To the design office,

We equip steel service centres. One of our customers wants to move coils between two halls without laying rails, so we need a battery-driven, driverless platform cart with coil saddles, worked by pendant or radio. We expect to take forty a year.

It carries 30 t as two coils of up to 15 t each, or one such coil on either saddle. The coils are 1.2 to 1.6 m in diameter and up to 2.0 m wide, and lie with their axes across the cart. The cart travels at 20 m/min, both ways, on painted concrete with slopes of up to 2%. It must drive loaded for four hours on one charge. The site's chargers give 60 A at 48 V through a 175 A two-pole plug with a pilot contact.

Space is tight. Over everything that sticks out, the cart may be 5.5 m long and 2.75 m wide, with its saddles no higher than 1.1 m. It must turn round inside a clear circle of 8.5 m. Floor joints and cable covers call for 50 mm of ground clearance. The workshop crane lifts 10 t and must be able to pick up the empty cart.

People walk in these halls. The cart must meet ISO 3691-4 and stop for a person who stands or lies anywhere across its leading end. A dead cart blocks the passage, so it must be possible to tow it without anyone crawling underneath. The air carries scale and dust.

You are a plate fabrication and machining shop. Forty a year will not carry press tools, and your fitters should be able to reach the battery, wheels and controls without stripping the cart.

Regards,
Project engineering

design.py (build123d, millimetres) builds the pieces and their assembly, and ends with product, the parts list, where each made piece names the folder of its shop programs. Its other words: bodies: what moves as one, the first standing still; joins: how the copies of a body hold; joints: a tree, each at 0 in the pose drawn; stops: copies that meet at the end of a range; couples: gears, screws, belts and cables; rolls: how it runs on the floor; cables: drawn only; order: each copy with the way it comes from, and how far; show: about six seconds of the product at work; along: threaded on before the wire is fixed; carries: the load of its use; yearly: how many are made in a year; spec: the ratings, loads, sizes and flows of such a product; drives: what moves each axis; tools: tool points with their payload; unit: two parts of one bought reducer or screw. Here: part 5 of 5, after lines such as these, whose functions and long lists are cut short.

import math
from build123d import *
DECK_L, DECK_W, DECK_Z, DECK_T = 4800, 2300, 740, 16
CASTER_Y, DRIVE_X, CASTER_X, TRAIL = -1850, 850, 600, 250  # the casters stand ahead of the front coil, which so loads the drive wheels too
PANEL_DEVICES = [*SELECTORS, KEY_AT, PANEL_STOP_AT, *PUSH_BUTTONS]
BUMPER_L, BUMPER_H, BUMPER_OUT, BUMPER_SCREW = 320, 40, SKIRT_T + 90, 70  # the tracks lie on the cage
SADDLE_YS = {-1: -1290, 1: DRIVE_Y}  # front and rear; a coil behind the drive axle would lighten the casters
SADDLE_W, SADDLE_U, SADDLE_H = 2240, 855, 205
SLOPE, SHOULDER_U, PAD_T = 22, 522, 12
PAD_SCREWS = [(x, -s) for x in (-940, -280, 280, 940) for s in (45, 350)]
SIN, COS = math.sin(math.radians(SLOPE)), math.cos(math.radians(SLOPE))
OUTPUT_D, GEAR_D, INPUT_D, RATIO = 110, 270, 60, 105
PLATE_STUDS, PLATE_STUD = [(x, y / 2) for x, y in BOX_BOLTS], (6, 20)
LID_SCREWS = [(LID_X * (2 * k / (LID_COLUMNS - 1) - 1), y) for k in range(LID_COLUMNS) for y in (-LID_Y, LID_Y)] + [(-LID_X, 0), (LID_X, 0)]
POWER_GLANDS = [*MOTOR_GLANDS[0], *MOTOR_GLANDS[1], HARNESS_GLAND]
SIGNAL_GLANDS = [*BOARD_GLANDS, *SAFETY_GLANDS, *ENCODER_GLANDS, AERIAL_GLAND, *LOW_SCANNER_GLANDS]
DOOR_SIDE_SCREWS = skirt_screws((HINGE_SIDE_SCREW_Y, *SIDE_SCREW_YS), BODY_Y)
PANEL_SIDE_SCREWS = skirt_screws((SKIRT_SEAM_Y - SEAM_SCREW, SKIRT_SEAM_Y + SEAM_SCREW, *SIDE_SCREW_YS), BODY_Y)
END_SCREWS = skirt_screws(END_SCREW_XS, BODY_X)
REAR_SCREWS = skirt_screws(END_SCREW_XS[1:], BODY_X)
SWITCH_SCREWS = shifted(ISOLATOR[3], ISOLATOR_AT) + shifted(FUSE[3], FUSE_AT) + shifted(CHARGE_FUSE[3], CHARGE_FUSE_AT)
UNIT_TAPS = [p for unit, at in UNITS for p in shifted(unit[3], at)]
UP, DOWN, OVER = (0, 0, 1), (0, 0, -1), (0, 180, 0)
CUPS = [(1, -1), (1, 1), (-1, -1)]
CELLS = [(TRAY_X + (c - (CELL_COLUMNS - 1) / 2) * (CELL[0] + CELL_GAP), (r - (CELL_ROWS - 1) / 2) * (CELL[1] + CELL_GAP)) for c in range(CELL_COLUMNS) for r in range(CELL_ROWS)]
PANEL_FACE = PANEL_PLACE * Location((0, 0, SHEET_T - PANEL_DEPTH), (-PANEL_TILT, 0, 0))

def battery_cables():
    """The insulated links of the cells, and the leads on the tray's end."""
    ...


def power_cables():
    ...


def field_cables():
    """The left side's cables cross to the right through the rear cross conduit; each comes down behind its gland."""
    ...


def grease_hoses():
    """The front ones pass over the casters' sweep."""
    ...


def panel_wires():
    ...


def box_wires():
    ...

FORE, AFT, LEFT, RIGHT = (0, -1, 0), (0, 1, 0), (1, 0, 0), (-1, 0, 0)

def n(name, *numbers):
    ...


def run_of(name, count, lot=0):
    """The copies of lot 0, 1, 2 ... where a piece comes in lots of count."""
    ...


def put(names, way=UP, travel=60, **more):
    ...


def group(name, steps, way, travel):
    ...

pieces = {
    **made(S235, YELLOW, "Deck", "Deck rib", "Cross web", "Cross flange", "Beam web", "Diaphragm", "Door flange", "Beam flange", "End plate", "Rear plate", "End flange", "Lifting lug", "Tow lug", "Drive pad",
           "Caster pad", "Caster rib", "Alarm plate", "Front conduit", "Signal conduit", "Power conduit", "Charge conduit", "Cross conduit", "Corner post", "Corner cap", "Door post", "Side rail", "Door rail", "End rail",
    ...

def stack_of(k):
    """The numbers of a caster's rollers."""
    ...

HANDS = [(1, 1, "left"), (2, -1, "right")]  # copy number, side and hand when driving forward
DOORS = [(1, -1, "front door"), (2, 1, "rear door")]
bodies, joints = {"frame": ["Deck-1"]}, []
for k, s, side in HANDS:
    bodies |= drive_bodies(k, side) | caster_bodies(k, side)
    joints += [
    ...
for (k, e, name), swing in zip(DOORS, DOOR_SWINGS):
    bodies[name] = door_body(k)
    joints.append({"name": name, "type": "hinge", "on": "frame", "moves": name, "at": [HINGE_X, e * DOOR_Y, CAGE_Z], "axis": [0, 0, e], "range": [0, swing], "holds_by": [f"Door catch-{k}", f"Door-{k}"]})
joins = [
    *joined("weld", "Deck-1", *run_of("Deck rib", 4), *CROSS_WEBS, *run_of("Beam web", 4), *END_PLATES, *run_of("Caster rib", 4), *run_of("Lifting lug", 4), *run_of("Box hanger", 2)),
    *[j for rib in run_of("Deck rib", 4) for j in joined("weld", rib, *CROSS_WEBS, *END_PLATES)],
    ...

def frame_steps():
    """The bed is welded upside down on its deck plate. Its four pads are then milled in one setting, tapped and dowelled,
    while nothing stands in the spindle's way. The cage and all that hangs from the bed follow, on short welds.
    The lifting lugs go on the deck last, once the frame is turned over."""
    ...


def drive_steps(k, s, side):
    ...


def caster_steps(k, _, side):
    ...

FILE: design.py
def wedge_steps(k):
    normal = (0, -SIN if k % 2 else SIN, COS)
    steps = [{"put": [f"Wedge shoulder-{k}"]}, put(f"Wedge wall-{k}", DOWN), put(run_of("Wedge rib", 6, k - 1), DOWN, 200), put(f"Wedge slope-{k}", normal), put(f"Wedge base-{k}", DOWN), put(f"Slope pad-{k}", normal),
             put(run_of("Pad screw", len(PAD_SCREWS), k - 1), normal)]
    return [*group(f"wedge {k}", steps, UP, 250), put(run_of("Saddle washer", 8, k - 1), UP, 90), put(run_of("Saddle bolt", 8, k - 1), UP, 90)]


def electric_steps():
    units = [*run_of("Motor controller", 2), *run_of("Contactor", 2), "Control fuse-1", "Precharge resistor-1", "Converter-1", "PLC-1", "Radio receiver-1", "Safety controller-1", "Terminal block-1"]
    glands = run_of("Supply gland", 2) + run_of("Power gland", len(POWER_GLANDS)) + run_of("Signal gland", len(SIGNAL_GLANDS))
    plate_steps = [{"put": ["Mounting plate-1"]}, put(units, AFT), put(run_of("Unit screw", len(UNIT_TAPS)), AFT),
                   put(run_of("Standoff", 6), AFT), put("Relay board-1", AFT), put(run_of("Board screw", 6), AFT)]
    battery = [{"put": ["Battery tray-1"]}, put(run_of("Tray axle", 2), DOWN), put("Tray nose-1", RIGHT), put("Switch plate-1", LEFT),
               *[put([f"Roller stud-{k + 1}", f"Track roller-{k + 1}"], (FORE, AFT)[k % 2]) for k in range(4)], put("Pulling eye-1", LEFT), put(run_of("Tray grommet", 3), LEFT),
               put(["Isolator-1", "Main fuse-1", "Charge fuse-1"], LEFT), put(run_of("Switch screw", len(SWITCH_SCREWS)), LEFT),
               put(["Traction socket-1", "Traction plug-1"], LEFT), put(["Tray charge socket-1", "Tray charge plug-1"], LEFT),  # the plugs come with the frame's cables, and go in last
               put(run_of("Connector screw", 4), LEFT), put(run_of("Cell", len(CELLS)), UP, 380),
               put("Battery cover-1"), put(run_of("Battery cover screw", 2), FORE), put(run_of("Battery cover screw", 2, 1), AFT)]
    box = [{"put": ["Control box-1"]}, put(run_of("Plate stud", len(PLATE_STUDS)), FORE), put("Box end-1", LEFT), put("Box end-2", RIGHT),
           *group("box flange", [{"put": ["Box flange-1"]}, put(run_of("Lid standoff", len(LID_SCREWS)), FORE)], AFT, 60),
           *group("mounting plate", plate_steps, AFT, 230), put(run_of("Plate nut", len(PLATE_STUDS)), AFT), put(glands, FORE)]
    steps = [*group("control box", box, AFT, 260), put(run_of("Box seal", 4), AFT, 200), put(run_of("Box bolt", 4), AFT),
             *group("box lid", [{"put": ["Box lid-1"]}, put("Lid gasket-1", FORE)], AFT, 60), put(run_of("Lid screw", len(LID_SCREWS)), AFT), put("Aerial-1", AFT)]
    for k, (out, inward) in enumerate(((LEFT, RIGHT), (RIGHT, LEFT), (AFT, FORE), (AFT, FORE)), 1):
        steps += [put(f"Alarm gland-{k}", inward, 20), put(f"Alarm-{k}", out, 120), put(run_of("Alarm screw", 3, k - 1), out, 120), put(f"Grease point-{k}", out, 120)]
    for k, way in ((1, FORE), (2, AFT)):
        steps += [put([f"Scanner guard-{k}", f"Beam grommet-{k}"], way), put(run_of("Guard screw", 2, k - 1), way), put([f"Scanner-{k}", f"Scanner hood-{k}"], way, 90), put(run_of("Scanner screw", 2, k - 1), DOWN, 20)]
    for k, inward in ((1, AFT), (2, FORE)):
        low = [{"put": [f"Scanner holder-{k}"]}, put(run_of("Holder pin", 2, k - 1), DOWN), put([f"Scanner-{k + 2}", f"Scanner hood-{k + 2}"], DOWN), put(run_of("Scanner screw", 2, k + 1))]
        steps += [*group(f"low scanner {k}", low, inward, 40), put(run_of("Holder screw", 2, k - 1), inward)]
    return steps + [put(run_of("Chock", 2)), put(run_of("Chock bolt", 2)), *group("battery", battery, LEFT, 1550), put(n("Chock", 3, 4, 5, 6)), put(n("Chock bolt", 3, 4, 5, 6))]


def edge_and_door_steps():
    steps = []
    for k, way in enumerate((LEFT, RIGHT, FORE, AFT)):
        steps += [put(run_of("Bumper track", 2, k), way), put(run_of("Track screw", 4, k), way), put(run_of("Edge grommet", 2, k), [-v for v in way], 55)]
        steps += [put(bumper, slide, BUMPER_L + 20) for bumper, slide in zip(run_of("Bumper", 2, k), (AFT, FORE) if k < 2 else (RIGHT, LEFT))]
    steps += [put(run_of("Bumper pin", 16), DOWN), put(run_of("Door catch", 2), DOWN), put(run_of("Catch screw", 4), DOWN), put(run_of("Hinge pad", 4), LEFT)]
    for k, _, name in DOORS:
        door = [{"put": [f"Door-{k}"]}, *[put([f"Hinge leaf-{j}", f"Hinge wing-{j}"], LEFT) for j in (2 * k - 1, 2 * k)], put(run_of("Wing screw", 4, k - 1), LEFT),
                put(run_of("Wing screw nut", 4, k - 1), RIGHT), put(f"Handle-{k}", LEFT), put(run_of("Handle screw", 2, k - 1), RIGHT)]
        steps += [*group(name, door, LEFT, 60), put(run_of("Leaf screw", 4, k - 1), LEFT)]
    return steps


def skirt_steps():
    """The skirts go on last, past safety edges and hinges, and so come off alone for service."""
    counts = [len(DOOR_SIDE_SCREWS), len(PANEL_SIDE_SCREWS), len(END_SCREWS), len(REAR_SCREWS)]
    sheets = [["Front door skirt-1", "Rear door skirt-1"], ["Front skirt-1", "Middle skirt-1", "Panel skirt-1"], ["Charge skirt-1", "End skirt-1"], run_of("Rear skirt", 2)]
    steps = []
    for k, (lot, way) in enumerate(zip(sheets, (LEFT, RIGHT, FORE, AFT))):
        steps += [put(lot, way, 120), put(n("Skirt screw", *range(sum(counts[:k]) + 1, sum(counts[:k + 1]) + 1)), way)]
    steps += [put(run_of("Release washer", 2), AFT), put(run_of("Release nut", 2), AFT)]
    for k, (s, _) in enumerate(CUPS, 1):
        out, inward = (s, 0, 0), (-s, 0, 0)
        steps += [*group(f"stop {k}", [{"put": [f"Stop cup-{k}"]}, put(f"Cup flange-{k}", out), put(f"Stop button-{k}", out), put(f"Contact block-{k}", inward)], out, 120), put(run_of("Cup screw", 4, k - 1), out)]
    face, back = (list(PANEL_FACE.z_axis.direction * way) for way in (1, -1))
    panel_steps = [{"put": ["Panel tray-1"]}, put("Panel cheek-1", AFT), put("Panel cheek-2", FORE), put("Panel flange-1", RIGHT), put(["Display-1", "Display glass-1"], face, 110), put(run_of("Display screw", 4), back),
                   put([*run_of("Selector", 3), "Key switch-1", "Stop button-4", *run_of("Push button", 2)], face, 90), put(n("Contact block", *range(4, 4 + len(PANEL_DEVICES))), back),
                   put(["Panel socket-1", "Panel plug-1"], LEFT), put(run_of("Panel socket screw", 2), AFT)]
    steps += [*group("panel", panel_steps, RIGHT, 220), put(run_of("Panel screw", 6), RIGHT), put("Pendant socket-1", LEFT), put(run_of("Pendant socket screw", 2), LEFT),
              *group("charge socket", [{"put": ["Charge shelf-1"]}, put("Charge socket-1"), put(run_of("Charge socket screw", 2), DOWN)], FORE, 130), put(run_of("Shelf screw", 2), FORE)]
    return steps


# 5.5 kW at 1500 rpm is 35 N m; through 105:1 at 90% it is 3300 N m, and 20 m/min at the tread. For 20 s it is 7900 N m.
# Both wheels pull 29 kN, and 70 kN at the most; 38 t on a 2% slope, speeding up at 0.2 m/s2, ask 22 kN.
# The brakes hold 65 kN. They stop 38 t and the rotors from 20 m/min in 67 mm, response included, and a safety edge gives way by 70;
#   from 6 m/min they stop it in 17 mm, before a scanner's guard touches.
# The casters carry 162 kN with the front coil, whether or not the rear one is aboard: 13.5 kN a roller, or 9 MPa on its flat tread.
# The rollers scrub on a radius of 13, so 7.8 kN swing both casters round at a friction of 0.6.
# With the front coil alone, turning from rest asks 26 kN m, and the 65 kN on the drive wheels grip for 33.
# Fully loaded it asks 32 kN m, and the drives give 60.
# Each saddle is rated for 15 t; the rear one stands over the drive axle.
MOTOR_RPM, MOTOR_NM, EFFICIENCY, OVERLOAD, PAYLOAD_KG = 1500, 35, 0.9, 2.4, 30000
RATED = round(MOTOR_NM * RATIO * EFFICIENCY, -2)

product = {
    "name": "Trackless coil transfer cart, 30 t",
    "yearly": 40,
    "pieces": pieces,
    "bodies": bodies,
    "joins": joins,
    "joints": joints,
    "couples": [{"follows": f"{side} motor", "drive": f"{side} drive", "ratio": RATIO, "between": [f"Reducer input-{k}", f"Reducer output-{k}"], "unit": True} for k, _, side in HANDS],
    "drives": [{"joint": f"{side} drive", "by": [f"Motor stator-{k}", f"Motor rotor-{k}"], "rated": RATED, "peak": round(RATED * OVERLOAD, -2), "speed": round(6 * MOTOR_RPM / RATIO), "brake": True}
               for k, _, side in HANDS],
    "rolls": {"along": list(FORE), "wheels": [[f"{side} drive", f"Wheel tread-{k}"] for k, _, side in HANDS]
              + [[f"{side} roll {i}", f"Roller tread-{j}"] for k, _, side in HANDS for i, j in enumerate(stack_of(k), 1)]},
    "stops": [{"joint": name, "at": 0, "between": [f"Door-{k}", f"Door catch-{k}"]} for k, _, name in DOORS],
    "tools": [{"on": f"Slope pad-{2 * k - 1}", "at": [0, SADDLE_YS[e], DECK_Z + SADDLE_H], "payload_kg": PAYLOAD_KG / 2} for k, e, _ in DOORS],
    "carries": [{"on": run_of("Slope pad", 4), "newtons": round(9.81 * PAYLOAD_KG)}],
    "cables": battery_cables() + power_cables() + field_cables() + panel_wires() + box_wires() + grease_hoses(),
    "order": (frame_steps() + [step for hand in HANDS for step in drive_steps(*hand) + caster_steps(*hand)] + electric_steps() + edge_and_door_steps() + skirt_steps()
              + [step for k in range(1, 5) for step in wedge_steps(k)]),
    "show": [
        {"move": {"roll": 1000}, "seconds": 3},
        {"move": {"roll": 1000 - 2 * TRAIL, "left swivel": 180, "right swivel": 180}, "seconds": 1.5},
        {"move": {"roll": 0}, "seconds": 1.5},
        {"move": {"front door": 100, "rear door": 100}, "seconds": 1},
    ],
    "spec": {"size": [None, None, DECK_Z + SADDLE_H + PAD_T * COS], "grams": 8_000_000, "volts": 48, "watts": 11000},
}
